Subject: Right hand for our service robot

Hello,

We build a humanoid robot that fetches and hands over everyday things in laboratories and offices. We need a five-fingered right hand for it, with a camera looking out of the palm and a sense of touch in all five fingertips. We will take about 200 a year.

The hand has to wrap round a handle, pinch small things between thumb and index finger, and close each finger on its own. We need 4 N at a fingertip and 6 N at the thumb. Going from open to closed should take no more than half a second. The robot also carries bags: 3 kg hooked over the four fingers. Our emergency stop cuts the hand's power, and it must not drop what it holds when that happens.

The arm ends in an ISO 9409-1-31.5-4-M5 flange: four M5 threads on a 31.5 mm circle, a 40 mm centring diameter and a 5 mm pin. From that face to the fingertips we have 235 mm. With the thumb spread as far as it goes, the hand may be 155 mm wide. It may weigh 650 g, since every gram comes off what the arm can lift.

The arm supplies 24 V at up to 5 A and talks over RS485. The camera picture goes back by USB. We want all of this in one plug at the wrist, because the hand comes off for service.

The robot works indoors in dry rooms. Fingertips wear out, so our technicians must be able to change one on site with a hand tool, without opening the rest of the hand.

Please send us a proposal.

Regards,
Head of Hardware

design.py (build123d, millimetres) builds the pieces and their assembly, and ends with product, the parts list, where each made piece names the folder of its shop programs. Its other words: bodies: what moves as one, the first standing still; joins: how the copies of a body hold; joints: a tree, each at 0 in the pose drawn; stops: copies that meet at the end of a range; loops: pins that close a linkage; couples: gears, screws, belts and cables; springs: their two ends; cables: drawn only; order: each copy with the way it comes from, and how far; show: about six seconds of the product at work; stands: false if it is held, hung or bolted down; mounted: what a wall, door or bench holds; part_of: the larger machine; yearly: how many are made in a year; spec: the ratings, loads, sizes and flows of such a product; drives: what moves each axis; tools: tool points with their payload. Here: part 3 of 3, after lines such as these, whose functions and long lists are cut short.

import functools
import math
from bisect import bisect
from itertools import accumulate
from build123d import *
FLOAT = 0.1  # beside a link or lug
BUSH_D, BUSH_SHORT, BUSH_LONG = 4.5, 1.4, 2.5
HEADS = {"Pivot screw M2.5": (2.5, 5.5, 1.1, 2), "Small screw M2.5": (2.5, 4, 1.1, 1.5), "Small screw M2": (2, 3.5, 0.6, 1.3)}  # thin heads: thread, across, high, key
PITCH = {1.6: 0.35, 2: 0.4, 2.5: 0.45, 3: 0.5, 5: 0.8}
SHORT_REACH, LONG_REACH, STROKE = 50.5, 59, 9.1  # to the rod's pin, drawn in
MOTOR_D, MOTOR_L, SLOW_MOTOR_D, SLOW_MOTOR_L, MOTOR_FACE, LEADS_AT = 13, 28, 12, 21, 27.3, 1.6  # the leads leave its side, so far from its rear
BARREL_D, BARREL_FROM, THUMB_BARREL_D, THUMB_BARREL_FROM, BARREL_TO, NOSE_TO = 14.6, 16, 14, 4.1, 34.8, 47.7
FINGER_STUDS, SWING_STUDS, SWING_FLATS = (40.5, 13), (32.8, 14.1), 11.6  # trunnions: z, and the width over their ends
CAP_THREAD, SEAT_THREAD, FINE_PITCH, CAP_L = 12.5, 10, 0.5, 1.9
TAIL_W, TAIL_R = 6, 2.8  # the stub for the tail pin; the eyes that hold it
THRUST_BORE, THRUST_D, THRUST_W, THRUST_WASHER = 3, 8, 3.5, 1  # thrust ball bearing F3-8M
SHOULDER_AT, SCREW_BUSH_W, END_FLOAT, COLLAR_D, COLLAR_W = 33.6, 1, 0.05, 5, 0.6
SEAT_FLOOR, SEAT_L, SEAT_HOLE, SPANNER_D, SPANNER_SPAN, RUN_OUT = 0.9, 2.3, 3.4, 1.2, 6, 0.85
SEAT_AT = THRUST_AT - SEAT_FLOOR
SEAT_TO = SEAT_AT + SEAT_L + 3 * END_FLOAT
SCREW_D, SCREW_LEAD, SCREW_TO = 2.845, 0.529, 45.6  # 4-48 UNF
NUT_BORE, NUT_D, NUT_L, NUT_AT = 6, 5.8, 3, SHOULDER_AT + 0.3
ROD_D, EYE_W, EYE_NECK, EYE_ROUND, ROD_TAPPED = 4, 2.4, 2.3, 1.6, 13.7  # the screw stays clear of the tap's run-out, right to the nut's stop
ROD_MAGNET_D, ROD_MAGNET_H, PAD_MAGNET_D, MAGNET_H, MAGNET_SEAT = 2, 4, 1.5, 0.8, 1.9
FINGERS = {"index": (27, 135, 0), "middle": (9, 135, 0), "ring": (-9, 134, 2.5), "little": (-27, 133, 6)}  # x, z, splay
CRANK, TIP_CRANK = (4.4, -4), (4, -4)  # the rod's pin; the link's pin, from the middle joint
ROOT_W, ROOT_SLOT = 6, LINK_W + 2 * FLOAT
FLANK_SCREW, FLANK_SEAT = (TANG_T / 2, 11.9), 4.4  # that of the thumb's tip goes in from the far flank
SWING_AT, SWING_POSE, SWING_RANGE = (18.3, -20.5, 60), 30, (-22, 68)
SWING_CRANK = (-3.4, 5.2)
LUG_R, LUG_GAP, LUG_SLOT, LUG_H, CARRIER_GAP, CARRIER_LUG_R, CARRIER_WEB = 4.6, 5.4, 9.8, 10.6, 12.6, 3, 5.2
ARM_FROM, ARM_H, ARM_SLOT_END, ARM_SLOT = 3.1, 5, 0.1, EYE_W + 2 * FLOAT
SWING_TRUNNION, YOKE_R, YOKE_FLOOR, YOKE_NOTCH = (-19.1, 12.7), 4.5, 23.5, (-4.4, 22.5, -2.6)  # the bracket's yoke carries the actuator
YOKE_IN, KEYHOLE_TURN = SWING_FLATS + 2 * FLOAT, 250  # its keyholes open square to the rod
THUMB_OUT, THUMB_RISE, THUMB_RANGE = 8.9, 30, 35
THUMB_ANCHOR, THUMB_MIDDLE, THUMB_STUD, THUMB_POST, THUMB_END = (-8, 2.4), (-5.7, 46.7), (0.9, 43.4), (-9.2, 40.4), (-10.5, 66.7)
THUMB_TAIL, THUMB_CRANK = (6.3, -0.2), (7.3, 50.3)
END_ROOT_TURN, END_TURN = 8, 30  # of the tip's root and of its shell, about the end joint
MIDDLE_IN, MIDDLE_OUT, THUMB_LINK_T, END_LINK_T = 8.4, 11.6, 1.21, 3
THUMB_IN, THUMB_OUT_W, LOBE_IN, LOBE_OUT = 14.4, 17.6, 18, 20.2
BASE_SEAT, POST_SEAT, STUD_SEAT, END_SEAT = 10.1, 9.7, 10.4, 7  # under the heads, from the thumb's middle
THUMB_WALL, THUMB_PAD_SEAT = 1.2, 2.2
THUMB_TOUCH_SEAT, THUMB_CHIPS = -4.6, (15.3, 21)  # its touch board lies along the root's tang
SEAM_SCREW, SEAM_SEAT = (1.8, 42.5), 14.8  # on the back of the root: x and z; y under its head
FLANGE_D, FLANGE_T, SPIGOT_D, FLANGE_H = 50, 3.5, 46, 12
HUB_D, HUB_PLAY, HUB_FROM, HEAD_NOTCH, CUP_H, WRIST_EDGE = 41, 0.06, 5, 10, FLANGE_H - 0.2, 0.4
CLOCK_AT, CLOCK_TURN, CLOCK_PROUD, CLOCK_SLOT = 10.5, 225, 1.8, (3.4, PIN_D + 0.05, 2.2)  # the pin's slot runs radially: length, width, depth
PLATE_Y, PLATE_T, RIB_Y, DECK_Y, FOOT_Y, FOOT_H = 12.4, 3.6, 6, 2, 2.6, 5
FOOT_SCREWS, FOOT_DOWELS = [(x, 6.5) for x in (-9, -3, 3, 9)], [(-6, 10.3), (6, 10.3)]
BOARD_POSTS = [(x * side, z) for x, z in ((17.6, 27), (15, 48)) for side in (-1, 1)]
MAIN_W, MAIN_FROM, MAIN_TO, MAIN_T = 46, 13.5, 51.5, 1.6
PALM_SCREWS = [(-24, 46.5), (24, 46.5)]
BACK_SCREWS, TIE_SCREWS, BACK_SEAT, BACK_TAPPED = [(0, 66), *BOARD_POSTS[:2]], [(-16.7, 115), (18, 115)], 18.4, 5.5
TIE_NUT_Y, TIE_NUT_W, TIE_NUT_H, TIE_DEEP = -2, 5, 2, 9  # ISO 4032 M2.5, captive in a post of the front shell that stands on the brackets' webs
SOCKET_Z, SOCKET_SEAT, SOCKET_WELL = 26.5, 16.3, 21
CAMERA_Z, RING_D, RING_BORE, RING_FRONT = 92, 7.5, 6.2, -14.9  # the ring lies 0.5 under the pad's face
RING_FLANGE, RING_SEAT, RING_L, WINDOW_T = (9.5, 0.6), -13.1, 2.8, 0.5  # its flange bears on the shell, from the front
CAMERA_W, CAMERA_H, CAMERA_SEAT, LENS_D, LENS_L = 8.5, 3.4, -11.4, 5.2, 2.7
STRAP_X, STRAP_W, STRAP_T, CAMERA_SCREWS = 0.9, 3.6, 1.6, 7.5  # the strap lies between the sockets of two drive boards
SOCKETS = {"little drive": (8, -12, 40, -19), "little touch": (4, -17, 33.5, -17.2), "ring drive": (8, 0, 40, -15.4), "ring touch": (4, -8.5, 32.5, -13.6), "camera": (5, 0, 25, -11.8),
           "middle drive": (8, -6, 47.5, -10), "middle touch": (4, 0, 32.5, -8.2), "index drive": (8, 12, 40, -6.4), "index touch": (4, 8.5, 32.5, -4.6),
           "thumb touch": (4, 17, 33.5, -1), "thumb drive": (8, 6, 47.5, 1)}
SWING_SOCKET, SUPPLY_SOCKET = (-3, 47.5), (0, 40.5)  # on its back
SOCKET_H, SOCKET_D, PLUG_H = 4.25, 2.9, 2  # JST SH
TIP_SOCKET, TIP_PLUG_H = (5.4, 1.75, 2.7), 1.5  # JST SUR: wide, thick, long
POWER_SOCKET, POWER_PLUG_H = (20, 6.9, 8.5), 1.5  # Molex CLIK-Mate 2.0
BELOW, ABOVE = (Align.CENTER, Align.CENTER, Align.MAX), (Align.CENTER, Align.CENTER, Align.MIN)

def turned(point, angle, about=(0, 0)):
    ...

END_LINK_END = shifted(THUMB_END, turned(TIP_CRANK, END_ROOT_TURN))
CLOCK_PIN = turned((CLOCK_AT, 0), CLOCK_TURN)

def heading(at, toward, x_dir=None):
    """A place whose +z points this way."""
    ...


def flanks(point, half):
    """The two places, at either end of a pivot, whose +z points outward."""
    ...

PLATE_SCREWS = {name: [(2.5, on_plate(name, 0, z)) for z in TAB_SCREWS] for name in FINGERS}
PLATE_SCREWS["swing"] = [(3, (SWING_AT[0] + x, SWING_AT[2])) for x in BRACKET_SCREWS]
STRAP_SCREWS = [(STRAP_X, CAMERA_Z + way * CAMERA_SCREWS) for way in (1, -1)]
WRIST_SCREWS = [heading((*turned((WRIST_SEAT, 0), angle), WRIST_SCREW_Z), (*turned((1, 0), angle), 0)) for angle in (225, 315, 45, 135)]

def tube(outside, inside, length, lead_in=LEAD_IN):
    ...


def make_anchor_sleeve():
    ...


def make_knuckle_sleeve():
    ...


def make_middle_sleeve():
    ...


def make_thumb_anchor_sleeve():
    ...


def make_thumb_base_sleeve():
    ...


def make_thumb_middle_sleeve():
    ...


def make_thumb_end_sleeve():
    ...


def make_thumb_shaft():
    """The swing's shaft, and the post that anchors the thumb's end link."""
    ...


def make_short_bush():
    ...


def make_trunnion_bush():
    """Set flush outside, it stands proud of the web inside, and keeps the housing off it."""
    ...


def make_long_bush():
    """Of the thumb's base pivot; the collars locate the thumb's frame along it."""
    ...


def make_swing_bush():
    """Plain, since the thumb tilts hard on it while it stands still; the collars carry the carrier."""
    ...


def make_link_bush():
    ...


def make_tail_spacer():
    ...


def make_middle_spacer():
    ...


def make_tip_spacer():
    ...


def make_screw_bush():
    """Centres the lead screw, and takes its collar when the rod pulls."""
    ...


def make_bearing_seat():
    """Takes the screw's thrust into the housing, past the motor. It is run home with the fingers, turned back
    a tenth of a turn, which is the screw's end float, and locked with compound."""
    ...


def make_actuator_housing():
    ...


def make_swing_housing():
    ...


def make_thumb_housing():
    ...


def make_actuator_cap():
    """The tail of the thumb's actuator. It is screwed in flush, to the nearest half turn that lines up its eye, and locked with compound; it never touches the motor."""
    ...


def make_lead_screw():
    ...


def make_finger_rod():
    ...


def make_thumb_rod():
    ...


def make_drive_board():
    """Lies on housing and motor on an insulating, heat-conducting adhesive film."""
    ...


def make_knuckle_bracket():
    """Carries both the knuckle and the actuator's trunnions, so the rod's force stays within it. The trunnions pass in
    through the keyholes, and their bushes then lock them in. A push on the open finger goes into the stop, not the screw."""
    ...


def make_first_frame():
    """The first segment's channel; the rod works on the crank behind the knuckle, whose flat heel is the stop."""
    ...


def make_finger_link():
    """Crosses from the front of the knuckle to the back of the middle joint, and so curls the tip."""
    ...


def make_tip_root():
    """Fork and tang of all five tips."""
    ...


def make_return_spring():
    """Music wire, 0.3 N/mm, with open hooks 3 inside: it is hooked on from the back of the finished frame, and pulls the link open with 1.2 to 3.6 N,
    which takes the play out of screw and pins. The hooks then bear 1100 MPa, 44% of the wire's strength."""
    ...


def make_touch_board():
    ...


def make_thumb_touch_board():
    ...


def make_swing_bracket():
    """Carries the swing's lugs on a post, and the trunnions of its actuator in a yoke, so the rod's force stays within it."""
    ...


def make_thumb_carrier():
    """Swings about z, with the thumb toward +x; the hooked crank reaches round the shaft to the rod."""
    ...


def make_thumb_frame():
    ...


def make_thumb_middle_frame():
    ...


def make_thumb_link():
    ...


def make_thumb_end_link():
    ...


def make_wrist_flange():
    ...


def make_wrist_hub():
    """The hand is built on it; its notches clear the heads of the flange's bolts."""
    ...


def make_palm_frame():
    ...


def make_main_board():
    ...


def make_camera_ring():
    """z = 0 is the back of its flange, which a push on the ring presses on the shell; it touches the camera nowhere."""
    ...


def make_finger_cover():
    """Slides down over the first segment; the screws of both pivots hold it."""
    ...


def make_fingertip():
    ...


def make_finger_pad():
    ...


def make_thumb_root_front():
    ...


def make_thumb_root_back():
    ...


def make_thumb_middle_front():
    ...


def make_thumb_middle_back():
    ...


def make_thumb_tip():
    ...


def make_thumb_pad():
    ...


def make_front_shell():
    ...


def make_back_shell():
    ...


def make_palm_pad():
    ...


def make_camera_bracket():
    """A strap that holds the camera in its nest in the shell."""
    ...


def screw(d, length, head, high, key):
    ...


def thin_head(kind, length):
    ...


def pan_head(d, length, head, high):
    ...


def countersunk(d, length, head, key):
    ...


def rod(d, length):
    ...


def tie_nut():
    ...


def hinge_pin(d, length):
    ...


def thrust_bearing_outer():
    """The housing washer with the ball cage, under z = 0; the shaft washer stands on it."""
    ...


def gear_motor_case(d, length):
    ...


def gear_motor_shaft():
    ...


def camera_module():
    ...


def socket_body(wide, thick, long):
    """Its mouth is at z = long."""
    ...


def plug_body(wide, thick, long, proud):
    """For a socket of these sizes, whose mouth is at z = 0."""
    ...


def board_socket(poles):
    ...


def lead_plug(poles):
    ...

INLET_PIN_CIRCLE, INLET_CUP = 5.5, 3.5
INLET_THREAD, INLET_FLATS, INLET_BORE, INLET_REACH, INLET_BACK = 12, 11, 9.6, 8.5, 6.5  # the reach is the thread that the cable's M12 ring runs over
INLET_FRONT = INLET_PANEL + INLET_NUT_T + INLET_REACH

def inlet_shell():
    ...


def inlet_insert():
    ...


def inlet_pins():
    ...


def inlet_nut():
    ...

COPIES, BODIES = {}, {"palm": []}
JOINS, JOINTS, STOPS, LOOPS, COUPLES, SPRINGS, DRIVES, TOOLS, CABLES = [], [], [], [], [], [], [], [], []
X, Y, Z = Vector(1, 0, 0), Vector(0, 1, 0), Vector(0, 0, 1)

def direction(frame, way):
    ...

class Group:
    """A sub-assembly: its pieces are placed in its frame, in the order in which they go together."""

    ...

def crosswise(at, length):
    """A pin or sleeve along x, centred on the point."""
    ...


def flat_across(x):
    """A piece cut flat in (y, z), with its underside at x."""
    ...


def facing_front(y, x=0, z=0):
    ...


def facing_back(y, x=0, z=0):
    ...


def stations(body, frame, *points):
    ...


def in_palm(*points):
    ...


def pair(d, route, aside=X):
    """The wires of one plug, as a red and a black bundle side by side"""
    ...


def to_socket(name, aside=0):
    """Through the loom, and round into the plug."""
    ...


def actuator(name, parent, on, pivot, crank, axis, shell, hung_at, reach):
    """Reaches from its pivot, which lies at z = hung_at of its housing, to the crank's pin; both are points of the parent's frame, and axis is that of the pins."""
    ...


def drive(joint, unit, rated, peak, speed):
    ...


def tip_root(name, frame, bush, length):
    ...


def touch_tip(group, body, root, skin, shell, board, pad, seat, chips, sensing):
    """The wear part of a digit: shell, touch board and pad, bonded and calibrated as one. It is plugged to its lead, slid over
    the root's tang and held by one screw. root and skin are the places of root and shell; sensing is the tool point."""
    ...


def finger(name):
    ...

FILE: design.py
def swing():
    group = Group("thumb swing", Pos(SWING_AT))
    turn = Rot(0, 0, -SWING_POSE)
    crank, trunnion = (*turned(SWING_CRANK, -SWING_POSE), 0), (*SWING_TRUNNION, 0)
    carrier = group.put("Thumb carrier", "carrier", turn)
    for way in (1, -1):
        group.put("Long bush", "carrier", turn * heading((THUMB_OUT, way * MIDDLE_OUT / 2, 0), -way * Y), direction(turn, way * Y), glue=carrier)
    unit = actuator("swing", group, "palm", trunnion, crank, Z, "Swing housing", SWING_STUDS[0], SHORT_REACH)
    group.take(unit, Vector(trunnion) - Vector(crank), 20)
    group.put("Dowel 2x5", "carrier", Pos(crank) * Pos(0, 0, -ARM_H / 2), press=carrier)
    post = Group("swing post", group.frame)
    bracket = post.put("Swing bracket", "palm")
    for way in (1, -1):
        post.put("Swing bush", "palm", heading((0, 0, way * LUG_H / 2), -way * Z), way * Z, glue=bracket)
    group.take(post, Vector(turned((-1, 0), KEYHOLE_TURN)), 25)
    group.put_all("Short bush", "palm", [heading((*SWING_TRUNNION, way * (SWING_FLATS + FLOAT) / 2), way * Z) for way in (1, -1)], glue=bracket)
    group.put("Thumb shaft", "carrier", Pos(0, 0, -THUMB_OUT_W / 2))
    group.put_all("Small screw M2x4", "carrier", [heading((0, 0, way * THUMB_OUT_W / 2), way * Z) for way in (1, -1)])
    group.joint("thumb swing", "palm", "carrier", (0, 0, 0), -Z, range=list(SWING_RANGE))
    group.loop("swing rod", "carrier", crank, Z)
    drive("thumb swing", unit, 0.18, 0.45, 420)
    x, z = SWING_SOCKET
    plug = DECK_Y + SOCKET_H + PLUG_H
    into = [(x - 2.8 * (1 - math.cos(a)), plug + 3.2 * math.sin(a), z + 1.6 * (1 - math.cos(a))) for a in (1.6, 1.05, 0.5, 0)]
    pair(0.8, unit.tail[:2] + in_palm((-13.3, 8.6, 58.4), (-13.4, 10, 55), (-10.5, 10.8, 52), *into), Z)
    return group


THUMB_PLACE = Pos(SWING_AT) * Rot(0, 0, -SWING_POSE) * heading((THUMB_OUT, 0, 0), (math.cos(math.radians(THUMB_RISE)), 0, math.sin(math.radians(THUMB_RISE))), -Y)
AT_ROOT, AT_TIP = (Pos(0, *THUMB_END) * Rot(turn, 0, 0) for turn in (END_ROOT_TURN, END_TURN))


def thumb_bones():
    group = Group("thumb bones", THUMB_PLACE)
    root = tip_root("thumb", THUMB_PLACE * AT_ROOT, "Short bush", BUSH_SHORT)
    middle = group.put("Thumb middle frame", "thumb middle")
    root.put("Thumb end link", "end link", AT_ROOT.inverse() * flat_across(-END_LINK_T / 2), -Z)
    root.put("Dowel 2x6", "thumb tip", crosswise(TIP_CRANK, 6), press=root.piece)
    group.take(root, -Y, 25)
    group.put_all("Tip spacer", "thumb middle", flanks(THUMB_END, ROOT_W / 2 + FLOAT), way=Z)
    group.put("Thumb end sleeve", "thumb middle", crosswise(THUMB_END, MIDDLE_OUT))
    for body, x, way in (("near link", MIDDLE_OUT / 2 + FLOAT, X), ("far link", -MIDDLE_OUT / 2 - FLOAT - THUMB_LINK_T, -X)):
        link = Group("thumb " + body, THUMB_PLACE * flat_across(x))
        strap = link.put("Thumb link", body)
        link.put("Link bush", body, Pos(THUMB_STUD), glue=strap)
        group.take(link, way, 25)
        group.joint("thumb " + body, "carrier", body, (x, *THUMB_ANCHOR))
        group.loop(body, "thumb middle", (x, *THUMB_STUD))
    cheeks = Group("thumb cheeks", THUMB_PLACE)
    frame = cheeks.put("Thumb frame", "thumb root")
    cheeks.put_all("Short bush", "thumb root", flanks(THUMB_MIDDLE, THUMB_OUT_W / 2 - BUSH_SHORT), glue=frame)
    group.take(cheeks, -Y, 35)
    group.put_all("Middle spacer", "thumb middle", flanks(THUMB_MIDDLE, MIDDLE_OUT / 2), way=-Y)
    group.put("Thumb middle sleeve", "thumb middle", crosswise(THUMB_MIDDLE, LOBE_IN))
    group.put("Thumb shaft", "thumb root", crosswise(THUMB_POST, THUMB_OUT_W))
    unit = actuator("thumb", group, "thumb root", (0, *THUMB_TAIL), (0, *THUMB_CRANK), X, "Thumb housing", 0, SHORT_REACH)
    group.take(unit, Y, 25)
    group.put("Dowel 2x12", "thumb middle", crosswise(THUMB_CRANK, 12), press=middle)
    group.put_all("Tail spacer", "thumb root", flanks(THUMB_TAIL, TAIL_W / 2 + FLOAT / 2), way=Y)
    group.put("Dowel 3x18", "thumb root", crosswise(THUMB_TAIL, 18), press=frame)
    group.put("Thumb middle back", "thumb middle", way=-X)
    group.put("Thumb middle front", "thumb middle", way=X)
    group.put_all("Pivot screw M2.5x4", "thumb middle", flanks(THUMB_MIDDLE, LOBE_OUT / 2))
    group.put_all("Small screw M2.5x4", "thumb middle", flanks(THUMB_END, END_SEAT))
    group.put_all("Small screw M2.5x6", "thumb middle", flanks(THUMB_STUD, STUD_SEAT))
    plug = touch_tip(group, "thumb tip", AT_ROOT, AT_TIP, "Thumb tip", "Thumb touch board", "Thumb pad", THUMB_TOUCH_SEAT, THUMB_CHIPS, (0, THUMB_PAD_SEAT - 4, 16.3))
    group.put("Small screw M2x4", "thumb tip", AT_ROOT * flanks(FLANK_SCREW, FLANK_SEAT)[1])
    group.joint("thumb bend", "carrier", "thumb root", (0, 0, 0), range=[0, THUMB_RANGE])
    group.joint("thumb middle joint", "thumb root", "thumb middle", (0, *THUMB_MIDDLE))
    group.joint("thumb end joint", "thumb middle", "thumb tip", (0, *THUMB_END))
    group.joint("thumb end link", "thumb root", "end link", (0, *THUMB_POST))
    group.loop("end link", "thumb tip", (0, *END_LINK_END))
    group.loop("thumb rod", "thumb middle", (0, *THUMB_CRANK))
    drive("thumb bend", unit, 0.32, 0.78, 120)
    touch = stations("thumb tip", THUMB_PLACE * AT_ROOT, (0, *plug), (0, -2.8, 4), (0, -2.55, 0.5))
    touch += stations("thumb middle", THUMB_PLACE, (1.2, -11.3, 61.5), (2.5, -9.6, 56), (2.7, -8.9, 51))
    touch += stations("thumb root", THUMB_PLACE, (2.7, -8.1, 45.6), (2.6, -6.7, 40.6), (2.2, -6.3, 28), (1, -6.2, 14))
    for d, name, route, s in ((0.5, "thumb touch", touch, 1), (0.8, "thumb drive", unit.tail + stations("thumb root", THUMB_PLACE, (-0.6, -5.4, 11.5)), -1)):
        route = route + stations("carrier", THUMB_PLACE, (s, -12.4, 2.6), (s, -13.6, -2.4))
        pair(d, route + in_palm((12, -13 - s, 69.8), (5, -12.6 - s, 68)) + to_socket(name)[1:], Vector(direction(THUMB_PLACE, X)))
    return group


def thumb(steps):
    """Goes onto the carrier with its root bare, so that the front shell still passes."""
    group = Group("thumb", THUMB_PLACE)
    group.steps = steps
    group.take(thumb_bones(), Z, 30)
    group.put("Thumb anchor sleeve", "carrier", crosswise(THUMB_ANCHOR, THUMB_IN))
    group.put_all("Pivot screw M2.5x4", "carrier", flanks(THUMB_ANCHOR, THUMB_IN / 2), travel=8)
    group.put("Thumb base sleeve", "thumb root", crosswise((0, 0), THUMB_OUT_W))
    return group


def cover_thumb_root(group):
    group.put("Thumb root back", "thumb root", way=(-11.4 * X, 40 * Y + 40 * Z))
    group.put("Thumb root front", "thumb root", way=X)
    group.put_all("Pivot screw M2.5x4", "thumb root", flanks((0, 0), BASE_SEAT), travel=8)
    group.put_all("Small screw M2x4", "thumb root", flanks(THUMB_POST, POST_SEAT))
    group.put("Seam screw", "thumb root", facing_back(SEAM_SEAT, *SEAM_SCREW), travel=8)


def front_cover():
    group = Group("front cover")
    shell = group.put("Front shell", "palm")
    for x, z in TIE_SCREWS:
        group.put("Nut M2.5", "palm", facing_front(TIE_NUT_Y, x, z), X if x < 0 else -X, 8, glue=shell)
    ring = group.put("Camera ring", "palm", facing_front(RING_SEAT, 0, CAMERA_Z), glue=shell)
    group.put("Camera window", "palm", facing_front(RING_FRONT + WINDOW_T + FLOAT, 0, CAMERA_Z), glue=ring)
    group.put("Palm pad", "palm", way=-Y, glue=shell)
    group.put("Camera", "palm", facing_front(CAMERA_SEAT, 0, CAMERA_Z), Y)
    group.put("Camera bracket", "palm", facing_back(CAMERA_SEAT + CAMERA_H, STRAP_X, CAMERA_Z))
    group.put_all("Tapping screw", "palm", [facing_back(CAMERA_SEAT + CAMERA_H + STRAP_T, *at) for at in STRAP_SCREWS])
    # The lead is 140 long, so that it is plugged in before the shell passes over the thumb; the slack folds under the palm.
    slack = [(-3.5, CAMERA_Z + CAMERA_W / 2), (-4.6, 100), (-8.5, 103.6), (-14, 104.5), (-22, 104.5), (-26, 100), (-22, 95.6), (-16, 94.6), (-12.6, 90.4), (-16.5, 86.4), (-22.5, 85.8), (-26.3, 81.8), (-22.5, 77.7), (-15, 76.5)]
    pair(0.8, in_palm(*[(x, -8.5, z) for x, z in slack], (-11.8, -12.4, 71.5)) + to_socket("camera"))
    return group


def back_cover():
    group = Group("back cover")
    group.put("Back shell", "palm")
    seat = facing_back(SOCKET_SEAT, 0, SOCKET_Z)
    shell, insert, pins = group.put_unit([("Wrist socket " + part, "palm") for part in ("shell", "insert", "pins")], seat, -Y)
    JOINS.extend([[insert, shell, "press"], [pins, insert, "press"]])
    group.put("Wrist socket nut", "palm", seat)
    x, z = SUPPLY_SOCKET
    plug = DECK_Y + POWER_SOCKET[2] + POWER_PLUG_H
    # The lead is 70 long, so that it is plugged in with the shell 40 away; the slack lies in a turn inside the shell.
    slack = [(-1.6, 15.6, 42), (-5, 17, 45.4), (-5, 17.3, 50.5), (0, 17.6, 53), (6.2, 17.1, 50), (8.3, 14.8, 44), (8.8, 13, 36), (9.2, 9, 28.5), (7.6, 6.6, 22.6), (3, 5.7, 21.2)]
    pair(1.2, in_palm((x, plug, z), (x - 0.3, plug + 1.6, z + 0.3), *slack, (0, SOCKET_SEAT - INLET_BACK - INLET_CUP - 0.5, SOCKET_Z - INLET_PIN_CIRCLE / 2)))
    return group


SOCKET_PLACES = [(f"Socket {poles} poles", f"Plug {poles} poles", facing_front(DECK_Y - MAIN_T, x, z), SOCKET_H) for poles, x, z, _ in SOCKETS.values()]
SOCKET_PLACES += [("Socket 8 poles", "Plug 8 poles", facing_back(DECK_Y, *SWING_SOCKET), SOCKET_H), ("Power socket", "Power plug", facing_back(DECK_Y, *SUPPLY_SOCKET), POWER_SOCKET[2])]


def electronics():
    group = Group("main board")
    board = group.put("Main board", "palm", facing_front(DECK_Y))
    for socket, _, place, _ in SOCKET_PLACES:
        group.put(socket, "palm", place, solder=board)
    return group


def mount(group, name, unit):
    """A finger or the swing is set into its pocket with its actuator, and screwed fast before the next one comes."""
    group.take(unit, -Y, 30)
    for d, at in PLATE_SCREWS[name]:
        group.put(f"Countersunk screw M{d}x{8 if d == 3 else 6}", "palm", facing_back(PLATE_Y + PLATE_T, *at))


def hand():
    group = Group("hand")
    hub = group.put("Wrist hub", "palm")
    group.put_all("Dowel 2x8", "palm", [Pos(*at, FLANGE_H - 4) for at in FOOT_DOWELS], glue=hub)
    group.put("Dowel 2x8", "palm", Pos(*CLOCK_PIN, HUB_FROM - CLOCK_PROUD), -Z, glue=hub)
    group.put("Palm frame", "palm")
    group.put_all("Screw M3x10", "palm", [Pos(*at, FLANGE_H + FOOT_H) for at in FOOT_SCREWS], travel=12)
    for name in FINGERS:
        mount(group, name, finger(name))
    group.take(electronics(), -Y, 35)
    group.put_all("Screw M2x6", "palm", [facing_front(DECK_Y - MAIN_T, *at) for at in BOARD_POSTS])
    mount(group, "swing", swing())
    bare_thumb = thumb(group.steps)
    for _, plug, place, mouth in SOCKET_PLACES:
        group.put(plug, "palm", place * Pos(0, 0, mouth), travel=12)
    group.take(front_cover(), -Y, 80)
    group.put_all("Screw M2x6", "palm", [facing_front(DECK_Y - 2, *at) for at in PALM_SCREWS], travel=30)
    cover_thumb_root(bare_thumb)
    group.take(back_cover(), Y, 40)
    group.put_all("Pivot screw M2.5x6", "palm", [facing_back(BACK_SEAT, *at) for at in BACK_SCREWS])
    group.put_all("Pivot screw M2.5x25", "palm", [facing_back(BACK_SEAT, *at) for at in TIE_SCREWS])
    group.put("Wrist flange", "palm", way=-Z)
    group.put_all("Wrist screw", "palm", WRIST_SCREWS)
    return group


ORDER = hand().steps


def placed(piece, shape):
    return [place * shape for place in COPIES[piece]]


if __name__ == "__main__":
    assembly = Compound(children=[
        *placed("Wrist flange", make_wrist_flange()),  # Wrist flange
        *placed("Wrist hub", make_wrist_hub()),  # Wrist hub
        *placed("Palm frame", make_palm_frame()),  # Palm frame
        *placed("Front shell", make_front_shell()),  # Front shell
        *placed("Back shell", make_back_shell()),  # Back shell
        *placed("Palm pad", make_palm_pad()),  # Palm pad
        *placed("Camera ring", make_camera_ring()),  # Camera ring
        *placed("Camera bracket", make_camera_bracket()),  # Camera bracket
        *placed("Main board", make_main_board()),  # Main board
        *placed("Actuator housing", make_actuator_housing()),  # Actuator housing
        *placed("Swing housing", make_swing_housing()),  # Swing housing
        *placed("Thumb housing", make_thumb_housing()),  # Thumb housing
        *placed("Bearing seat", make_bearing_seat()),  # Bearing seat
        *placed("Actuator cap", make_actuator_cap()),  # Actuator cap
        *placed("Lead screw", make_lead_screw()),  # Lead screw
        *placed("Screw bush", make_screw_bush()),  # Screw bush
        *placed("Finger rod", make_finger_rod()),  # Finger rod
        *placed("Thumb rod", make_thumb_rod()),  # Thumb rod
        *placed("Drive board", make_drive_board()),  # Drive board
        *placed("Knuckle bracket", make_knuckle_bracket()),  # Knuckle bracket
        *placed("First frame", make_first_frame()),  # First frame
        *placed("Finger link", make_finger_link()),  # Finger link
        *placed("Tip root", make_tip_root()),  # Tip root
        *placed("Return spring", make_return_spring()),  # Return spring
        *placed("Finger cover", make_finger_cover()),  # Finger cover
        *placed("Fingertip", make_fingertip()),  # Fingertip
        *placed("Finger pad", make_finger_pad()),  # Finger pad
        *placed("Touch board", make_touch_board()),  # Touch board
        *placed("Thumb touch board", make_thumb_touch_board()),  # Thumb touch board
        *placed("Anchor sleeve", make_anchor_sleeve()),  # Anchor sleeve
        *placed("Knuckle sleeve", make_knuckle_sleeve()),  # Knuckle sleeve
        *placed("Middle sleeve", make_middle_sleeve()),  # Middle sleeve
        *placed("Short bush", make_short_bush()),  # Short bush
        *placed("Trunnion bush", make_trunnion_bush()),  # Trunnion bush
        *placed("Long bush", make_long_bush()),  # Long bush
        *placed("Swing bush", make_swing_bush()),  # Swing bush
        *placed("Swing bracket", make_swing_bracket()),  # Swing bracket
        *placed("Thumb carrier", make_thumb_carrier()),  # Thumb carrier
        *placed("Thumb shaft", make_thumb_shaft()),  # Thumb shaft
        *placed("Thumb frame", make_thumb_frame()),  # Thumb frame
        *placed("Thumb middle frame", make_thumb_middle_frame()),  # Thumb middle frame
        *placed("Thumb link", make_thumb_link()),  # Thumb link
        *placed("Thumb end link", make_thumb_end_link()),  # Thumb end link
        *placed("Link bush", make_link_bush()),  # Link bush
        *placed("Thumb anchor sleeve", make_thumb_anchor_sleeve()),  # Thumb anchor sleeve
        *placed("Thumb base sleeve", make_thumb_base_sleeve()),  # Thumb base sleeve
        *placed("Thumb middle sleeve", make_thumb_middle_sleeve()),  # Thumb middle sleeve
        *placed("Thumb end sleeve", make_thumb_end_sleeve()),  # Thumb end sleeve
        *placed("Tail spacer", make_tail_spacer()),  # Tail spacer
        *placed("Middle spacer", make_middle_spacer()),  # Middle spacer
        *placed("Tip spacer", make_tip_spacer()),  # Tip spacer
        *placed("Thumb root front", make_thumb_root_front()),  # Thumb root front
        *placed("Thumb root back", make_thumb_root_back()),  # Thumb root back
        *placed("Thumb middle front", make_thumb_middle_front()),  # Thumb middle front
        *placed("Thumb middle back", make_thumb_middle_back()),  # Thumb middle back
        *placed("Thumb tip", make_thumb_tip()),  # Thumb tip
        *placed("Thumb pad", make_thumb_pad()),  # Thumb pad
        *placed("Gear motor case", gear_motor_case(MOTOR_D, MOTOR_L)),  # Gear motor case
        *placed("Gear motor shaft", gear_motor_shaft()),  # Gear motor shaft
        *placed("Slow gear motor case", gear_motor_case(SLOW_MOTOR_D, SLOW_MOTOR_L)),  # Slow gear motor case
        *placed("Slow gear motor shaft", gear_motor_shaft()),  # Slow gear motor shaft
        *placed("Screw bearing outer", thrust_bearing_outer()),  # Screw bearing outer
        *placed("Screw bearing inner", tube(THRUST_D - 0.2, THRUST_BORE, THRUST_WASHER, 0.1)),  # Screw bearing inner
        *placed("Rod magnet", Cylinder(ROD_MAGNET_D / 2, ROD_MAGNET_H, align=ABOVE)),  # Rod magnet
        *placed("Pad magnet", Cylinder(PAD_MAGNET_D / 2, MAGNET_H, align=ABOVE)),  # Pad magnet
        *placed("Camera", camera_module()),  # Camera

        *placed("Camera window", Cylinder((RING_BORE - 0.1) / 2, WINDOW_T, align=ABOVE)),  # Camera window
        *placed("Wrist socket shell", inlet_shell()),  # Wrist socket shell
        *placed("Wrist socket insert", inlet_insert()),  # Wrist socket insert
        *placed("Wrist socket pins", inlet_pins()),  # Wrist socket pins
        *placed("Wrist socket nut", inlet_nut()),  # Wrist socket nut
        *placed("Socket 4 poles", board_socket(4)),  # Socket 4 poles
        *placed("Plug 4 poles", lead_plug(4)),  # Plug 4 poles
        *placed("Socket 8 poles", board_socket(8)),  # Socket 8 poles
        *placed("Side socket 8 poles", board_socket(8)),  # Side socket 8 poles
        *placed("Plug 8 poles", lead_plug(8)),  # Plug 8 poles
        *placed("Socket 5 poles", board_socket(5)),  # Socket 5 poles
        *placed("Plug 5 poles", lead_plug(5)),  # Plug 5 poles
        *placed("Power socket", socket_body(*POWER_SOCKET)),  # Power socket
        *placed("Power plug", plug_body(*POWER_SOCKET, POWER_PLUG_H)),  # Power plug
        *placed("Tip socket", socket_body(*TIP_SOCKET)),  # Tip socket
        *placed("Tip plug", plug_body(*TIP_SOCKET, TIP_PLUG_H)),  # Tip plug
        *placed("Pivot screw M2.5x3", thin_head("Pivot screw M2.5", 3)),  # Pivot screw M2.5x3
        *placed("Pivot screw M2.5x4", thin_head("Pivot screw M2.5", 4)),  # Pivot screw M2.5x4
        *placed("Pivot screw M2.5x6", thin_head("Pivot screw M2.5", 6)),  # Pivot screw M2.5x6
        *placed("Pivot screw M2.5x25", thin_head("Pivot screw M2.5", 25)),  # Pivot screw M2.5x25
        *placed("Small screw M2.5x4", thin_head("Small screw M2.5", 4)),  # Small screw M2.5x4
        *placed("Small screw M2.5x6", thin_head("Small screw M2.5", 6)),  # Small screw M2.5x6
        *placed("Small screw M2x4", thin_head("Small screw M2", 4)),  # Small screw M2x4
        *placed("Wrist screw", screw(3, 8, 5.5, 3, 2.5)),  # Wrist screw
        *placed("Screw M1.6x3", pan_head(1.6, 3, 3.2, 1.3)),  # Screw M1.6x3
        *placed("Seam screw", pan_head(1.2, 3, 2.4, 0.5)),  # Seam screw
        *placed("Tapping screw", pan_head(2.2, 6.5, 4.2, 1.8)),  # Tapping screw
        *placed("Screw M2x6", screw(2, 6, 3.8, 2, 1.5)),  # Screw M2x6
        *placed("Screw M3x10", screw(3, 10, 5.5, 3, 2.5)),  # Screw M3x10
        *placed("Countersunk screw M2.5x6", countersunk(2.5, 6, 5.6, 1.5)),  # Countersunk screw M2.5x6
        *placed("Countersunk screw M3x8", countersunk(3, 8, 6.7, 2)),  # Countersunk screw M3x8
        *placed("Nut M2.5", tie_nut()),  # Nut M2.5
        *placed("Dowel 2x5", hinge_pin(2, 5)),  # Dowel 2x5
        *placed("Dowel 2x6", hinge_pin(2, 6)),  # Dowel 2x6
        *placed("Dowel 2x8", rod(2, 8)),  # Dowel 2x8
        *placed("Dowel 2x10", hinge_pin(2, 10)),  # Dowel 2x10
        *placed("Dowel 2x12", hinge_pin(2, 12)),  # Dowel 2x12
        *placed("Dowel 3x18", hinge_pin(3, 18)),  # Dowel 3x18
    ])

def made(material, finish, *names, **words):
    return {name: {"folder": name.lower().replace(" ", "_"), "material": material, "finish": finish, **words} for name in names}


def thread(male, d, pitch, start, end):
    return {"male": male, "d": d, "pitch": pitch, "from": list(start), "to": list(end)}


def unit_of(name, finish, material, **grams):
    return {piece.replace("_", " "): {"bought": name, "finish": finish, "material": material, "grams": mass} for piece, mass in grams.items()}


def thin_screw(kind, length):
    d, head, high, key = HEADS[kind]
    grams = 0.0055 * (head * head * high + d * d * int(length))
    return {"bought": f"thin-head hexagon socket screw M{d}x{length}, head {head}, stainless A2, with locking patch", "finish": "#77736c steel", "material": "stainless steel", "grams": round(grams, 2),
            "threads": [thread(True, d, PITCH[d], (0, 0, 0), (0, 0, -int(length)))]}


INLET = "M12 hybrid panel connector, Y-coded, 4 power pins of 6 A and 4 data pins"
SEAT_BORE = thread(False, SEAT_THREAD, FINE_PITCH, (0, 0, MOTOR_FACE), (0, 0, SEAT_TO))
WHITE, DARK = "#f4f4f2 paint", "#1c1c1e anodised aluminium"
PIECES = {
    **made("aluminium 7075-T6", "#6f7073 anodised aluminium", "Wrist flange"),
    **made("aluminium 7075-T6", DARK, "Palm frame", "Wrist hub"),
    **made("aluminium 7075-T6", DARK, "Actuator housing", "Swing housing", threads=[SEAT_BORE]),
    **made("aluminium 7075-T6", DARK, "Thumb housing", threads=[SEAT_BORE, thread(False, CAP_THREAD, FINE_PITCH, (0, 0, THUMB_BARREL_FROM), (0, 0, THUMB_BARREL_FROM + CAP_L))]),
    **made("aluminium 7075-T6", DARK, "Actuator cap", threads=[thread(True, CAP_THREAD, FINE_PITCH, (0, 0, THUMB_BARREL_FROM), (0, 0, THUMB_BARREL_FROM + CAP_L))]),
    **made("aluminium 7075-T6", "aluminium", "Camera ring"),
    **made("aluminium 7075-T6", "#a6a6a4 anodised aluminium", "Knuckle bracket", "Swing bracket"),
    **made("stainless steel 303", "stainless steel", "First frame", "Finger link", "Tip root", "Thumb carrier", "Thumb frame", "Thumb middle frame", "Thumb end link"),
    **made("stainless steel 303", "stainless steel", "Bearing seat", threads=[thread(True, SEAT_THREAD, FINE_PITCH, (0, 0, SEAT_AT), (0, 0, SEAT_AT + SEAT_L))]),
    **made("stainless steel 303", "stainless steel", "Lead screw", threads=[thread(True, SCREW_D, SCREW_LEAD, (0, 0, SHOULDER_AT), (0, 0, SCREW_TO))]),
    **made("stainless steel 304", "stainless steel", "Thumb link"),
    **made("spring steel", "steel", "Return spring"),
    **made("stainless steel 420", "stainless steel", "Anchor sleeve", "Knuckle sleeve", "Middle sleeve", "Thumb anchor sleeve", "Thumb base sleeve", "Thumb middle sleeve", "Thumb end sleeve", "Thumb shaft"),
    **made("phosphor bronze", "bronze", "Short bush", "Trunnion bush", "Long bush", "Swing bush", "Link bush", "Screw bush", "Tail spacer", "Middle spacer", "Tip spacer"),
    **made("phosphor bronze", "#24211e bronze", "Finger rod", "Thumb rod", threads=[thread(False, SCREW_D, SCREW_LEAD, (0, 0, NUT_AT), (0, 0, NUT_AT + ROD_TAPPED))]),
    **made("PA12", WHITE, "Front shell", "Back shell", "Finger cover", "Fingertip", "Thumb root front", "Thumb root back", "Thumb middle front", "Thumb middle back", "Thumb tip"),
    **made("PA12", "black plastic", "Camera bracket"),
    **made("rubber NBR", "#0b0b0c rubber", "Palm pad", "Finger pad", "Thumb pad"),  # 40 Shore A; unlike silicone it takes glue
    **made("FR4", "black plastic", "Main board", "Drive board", "Touch board", "Thumb touch board"),
    **unit_of("coreless planetary gear motor 13 x 28, 24 V, 25 ohm, 11.5 mN m/A, 19700 rpm unloaded, 4.2:1", "steel", "steel", Gear_motor_case=16.5, Gear_motor_shaft=0.2),
    **unit_of("coreless planetary gear motor 12 x 21, 24 V, 65 ohm, 11.5 mN m/A, 19700 rpm unloaded, 7:1", "steel", "steel", Slow_gear_motor_case=10, Slow_gear_motor_shaft=0.2),
    **unit_of("miniature thrust ball bearing F3-8M, 3 x 8 x 3.5, 590 N static", "steel", "steel", Screw_bearing_outer=0.55, Screw_bearing_inner=0.3),
    "Rod magnet": {"bought": f"MAGNET {ROD_MAGNET_D}x{ROD_MAGNET_H}"},
    "Pad magnet": {"bought": f"MAGNET {PAD_MAGNET_D}x{MAGNET_H}"},
    "Camera": {"bought": "USB camera module 8.5 x 8.5, 2 MP, 5 V 0.5 W", "finish": "black plastic", "material": "PC", "grams": 0.6},
    "Camera window": {"bought": "glass window 6.1 x 0.5", "finish": "clear", "material": "glass", "grams": 0.04},
    "Wrist socket shell": {"bought": INLET, "finish": "nickel", "material": "zinc alloy, nickel plated", "grams": 5.2, "threads": [thread(True, 12, 1, (0, 0, 0), (0, 0, INLET_FRONT))]},
    "Wrist socket insert": {"bought": INLET, "finish": "black plastic", "material": "phenolic", "grams": 0.6},
    "Wrist socket pins": {"bought": INLET, "finish": "brass", "material": "brass, silver plated", "grams": 0.45},
    "Wrist socket nut": {"bought": INLET, "finish": "nickel", "material": "brass, nickel plated", "grams": 1, "threads": [thread(False, 12, 1, (0, 0, 2), (0, 0, 4))]},
    **{name: {"bought": f"JST SH connector, {name.split()[-2]} poles, 1 A a pole", "finish": "#e8e2d0 plastic", "material": "PA6", "grams": 0.1} for name in COPIES if name.endswith("poles")},
    **unit_of("JST SUR connector, 4 poles, 0.5 A a pole", "#e8e2d0 plastic", "PA6", Tip_socket=0.03, Tip_plug=0.02),
    **unit_of("Molex CLIK-Mate 2.0 latching connector, 8 poles, 3 A a pole", "#e8e2d0 plastic", "PA6", Power_socket=1, Power_plug=0.6),
    **{name: thin_screw(*name.split("x")) for name in COPIES if name.split("x")[0] in HEADS},
    "Wrist screw": {"bought": "ISO4762 M3x8", "finish": "#77736c steel"},
    "Screw M1.6x3": {"bought": "ISO7045 M1.6x3", "finish": "stainless steel", "material": "stainless steel 316"},  # not magnetic
    "Tapping screw": {"bought": "TAPPING 2.2x6.5"},
    "Seam screw": {"bought": "thread-forming micro screw 1.2 x 3, thin head 2.4", "finish": "#77736c steel", "material": "stainless steel", "grams": 0.05, "threads": [thread(True, 1.2, -0.25, (0, 0, 0), (0, 0, -3))]},
    "Screw M2x6": {"bought": "ISO4762 M2x6", "finish": "blackened steel"},
    "Screw M3x10": {"bought": "ISO4762 M3x10"},
    "Countersunk screw M2.5x6": {"bought": "ISO10642 M2.5x6"},
    "Countersunk screw M3x8": {"bought": "ISO10642 M3x8"},
    "Nut M2.5": {"bought": "ISO4032 M2.5"},
    **{name: {"bought": name.replace("Dowel", "hardened hinge pin, knurled at one end,"), "finish": "steel", "material": "bearing steel 100Cr6"} for name in COPIES if name.startswith("Dowel")},
    "Dowel 2x8": {"bought": "hardened dowel pin ISO 8734 m6, 2x8", "finish": "steel", "material": "bearing steel 100Cr6"},
}

KNUCKLES = [name + " knuckle" for name in FINGERS]
OPEN = dict.fromkeys([*KNUCKLES, "thumb swing", "thumb bend"], 0)

product = {
    "name": "Dexterous robot hand with palm camera",
    "yearly": 200,
    "pieces": PIECES,
    "bodies": BODIES,
    "joins": JOINS,  # glue: retaining compound in metal seats, which heat frees; epoxy or rubber cement elsewhere. All screws into metal are locked with compound or patch.
    "joints": JOINTS,
    "stops": STOPS,
    "loops": LOOPS,
    "couples": COUPLES,
    "springs": SPRINGS,
    "drives": DRIVES,
    "tools": TOOLS,
    # Rails: 24 V, 3.8 A at peak, and RS485 from the arm, through the wrist socket (6 A a pin), two poles of 3 A each way, one wire to a cup, and a 5 A fuse; the arm's stop button cuts it.
    # It feeds each drive board through a 1 A fuse. Braking energy flows back to the arm, or into a 26 V suppressor, which also blows the fuse if the poles are swapped.
    # Both RS485 lines pass a TVS array (SM712) at the main board's plug before they reach the transceiver.
    # 5 V 0.25 A from the main board's step-down converter to the camera and the regulator; 3.3 V 0.15 A to logic and touch sensors.
    # Each gear motor: red and black leads to the H-bridge (33 V, 3.7 A) on its drive board, which chops the current at 0.67 A and reports it to the controller.
    # The thumb's bend stalls at 0.37 A by its winding. All six at once: 5 x 0.67 + 0.37 = 3.7 A.
    # Each drive board: eight wires (24 V, ground, 3.3 V reference, current, two inputs, I2C) with a plug at each end. It carries a 45 V regulator, the I2C pull-ups, a thermometer over the motor,
    # and two three-axis Hall sensors: the nearer has 20 mT or more from the rod's magnet, and the two together cancel outside fields.
    # Each touch board: two pairs (3.3 V and ground, I2C) to the main board's multiplexer, with a plug at each end. Camera: 5 V, USB and screen, passed on to the wrist socket.
    # No brakes: the greased 4-48 screws (3.9 deg of lead, 6.6 of friction) lock themselves, and hold grip and payload without current. Unloaded they run 41 mm/s, and 25 in the thumb.
    # Rated is what a winding bears for good: 1.8 W and 50 N, or 1.5 W and 47 N in the thumb. The controller holds each motor's mean loss to that, from its current and temperature.
    # Torques are at the crank's worst angle, less 12% for the greased pins, and less the spring's 3 to 23 N mm.
    # Where a motor lead leaves its solder lands, a bead of flexible adhesive takes the pull; not drawn
    "cables": CABLES,
    "order": ORDER,
    "show": [{"move": {"little knuckle": 80, "ring knuckle": 55, "middle knuckle": 30, "index knuckle": 10}, "seconds": 0.8},
             {"move": dict.fromkeys(KNUCKLES, 80), "seconds": 0.7},
             {"move": OPEN, "seconds": 0.8},
             {"move": {"thumb swing": 48}, "seconds": 0.7},
             {"move": {"index knuckle": 52, "middle knuckle": 45, "ring knuckle": 60, "little knuckle": 70, "thumb bend": 12.5}, "seconds": 1},
             {"move": {**OPEN, "thumb swing": 48}, "seconds": 0.7},
             {"move": {"thumb swing": 60, "thumb bend": 32}, "seconds": 0.7},
             {"move": OPEN, "seconds": 0.8}],
    "stands": False,
    "mounted": ["Wrist flange-1"],
    "part_of": "humanoid robot",
    "spec": {"grams": 580, "size": [125, None, 210], "volts": 24, "mates": [["Wrist flange-1", "PCD 31.5"]],
             "loads": [{"on": "Finger pad-1", "newtons": 4, "way": [0, 1, 0]}, {"on": "Thumb pad-1", "newtons": 6, "way": direction(THUMB_PLACE * AT_TIP, Y)}]},
}
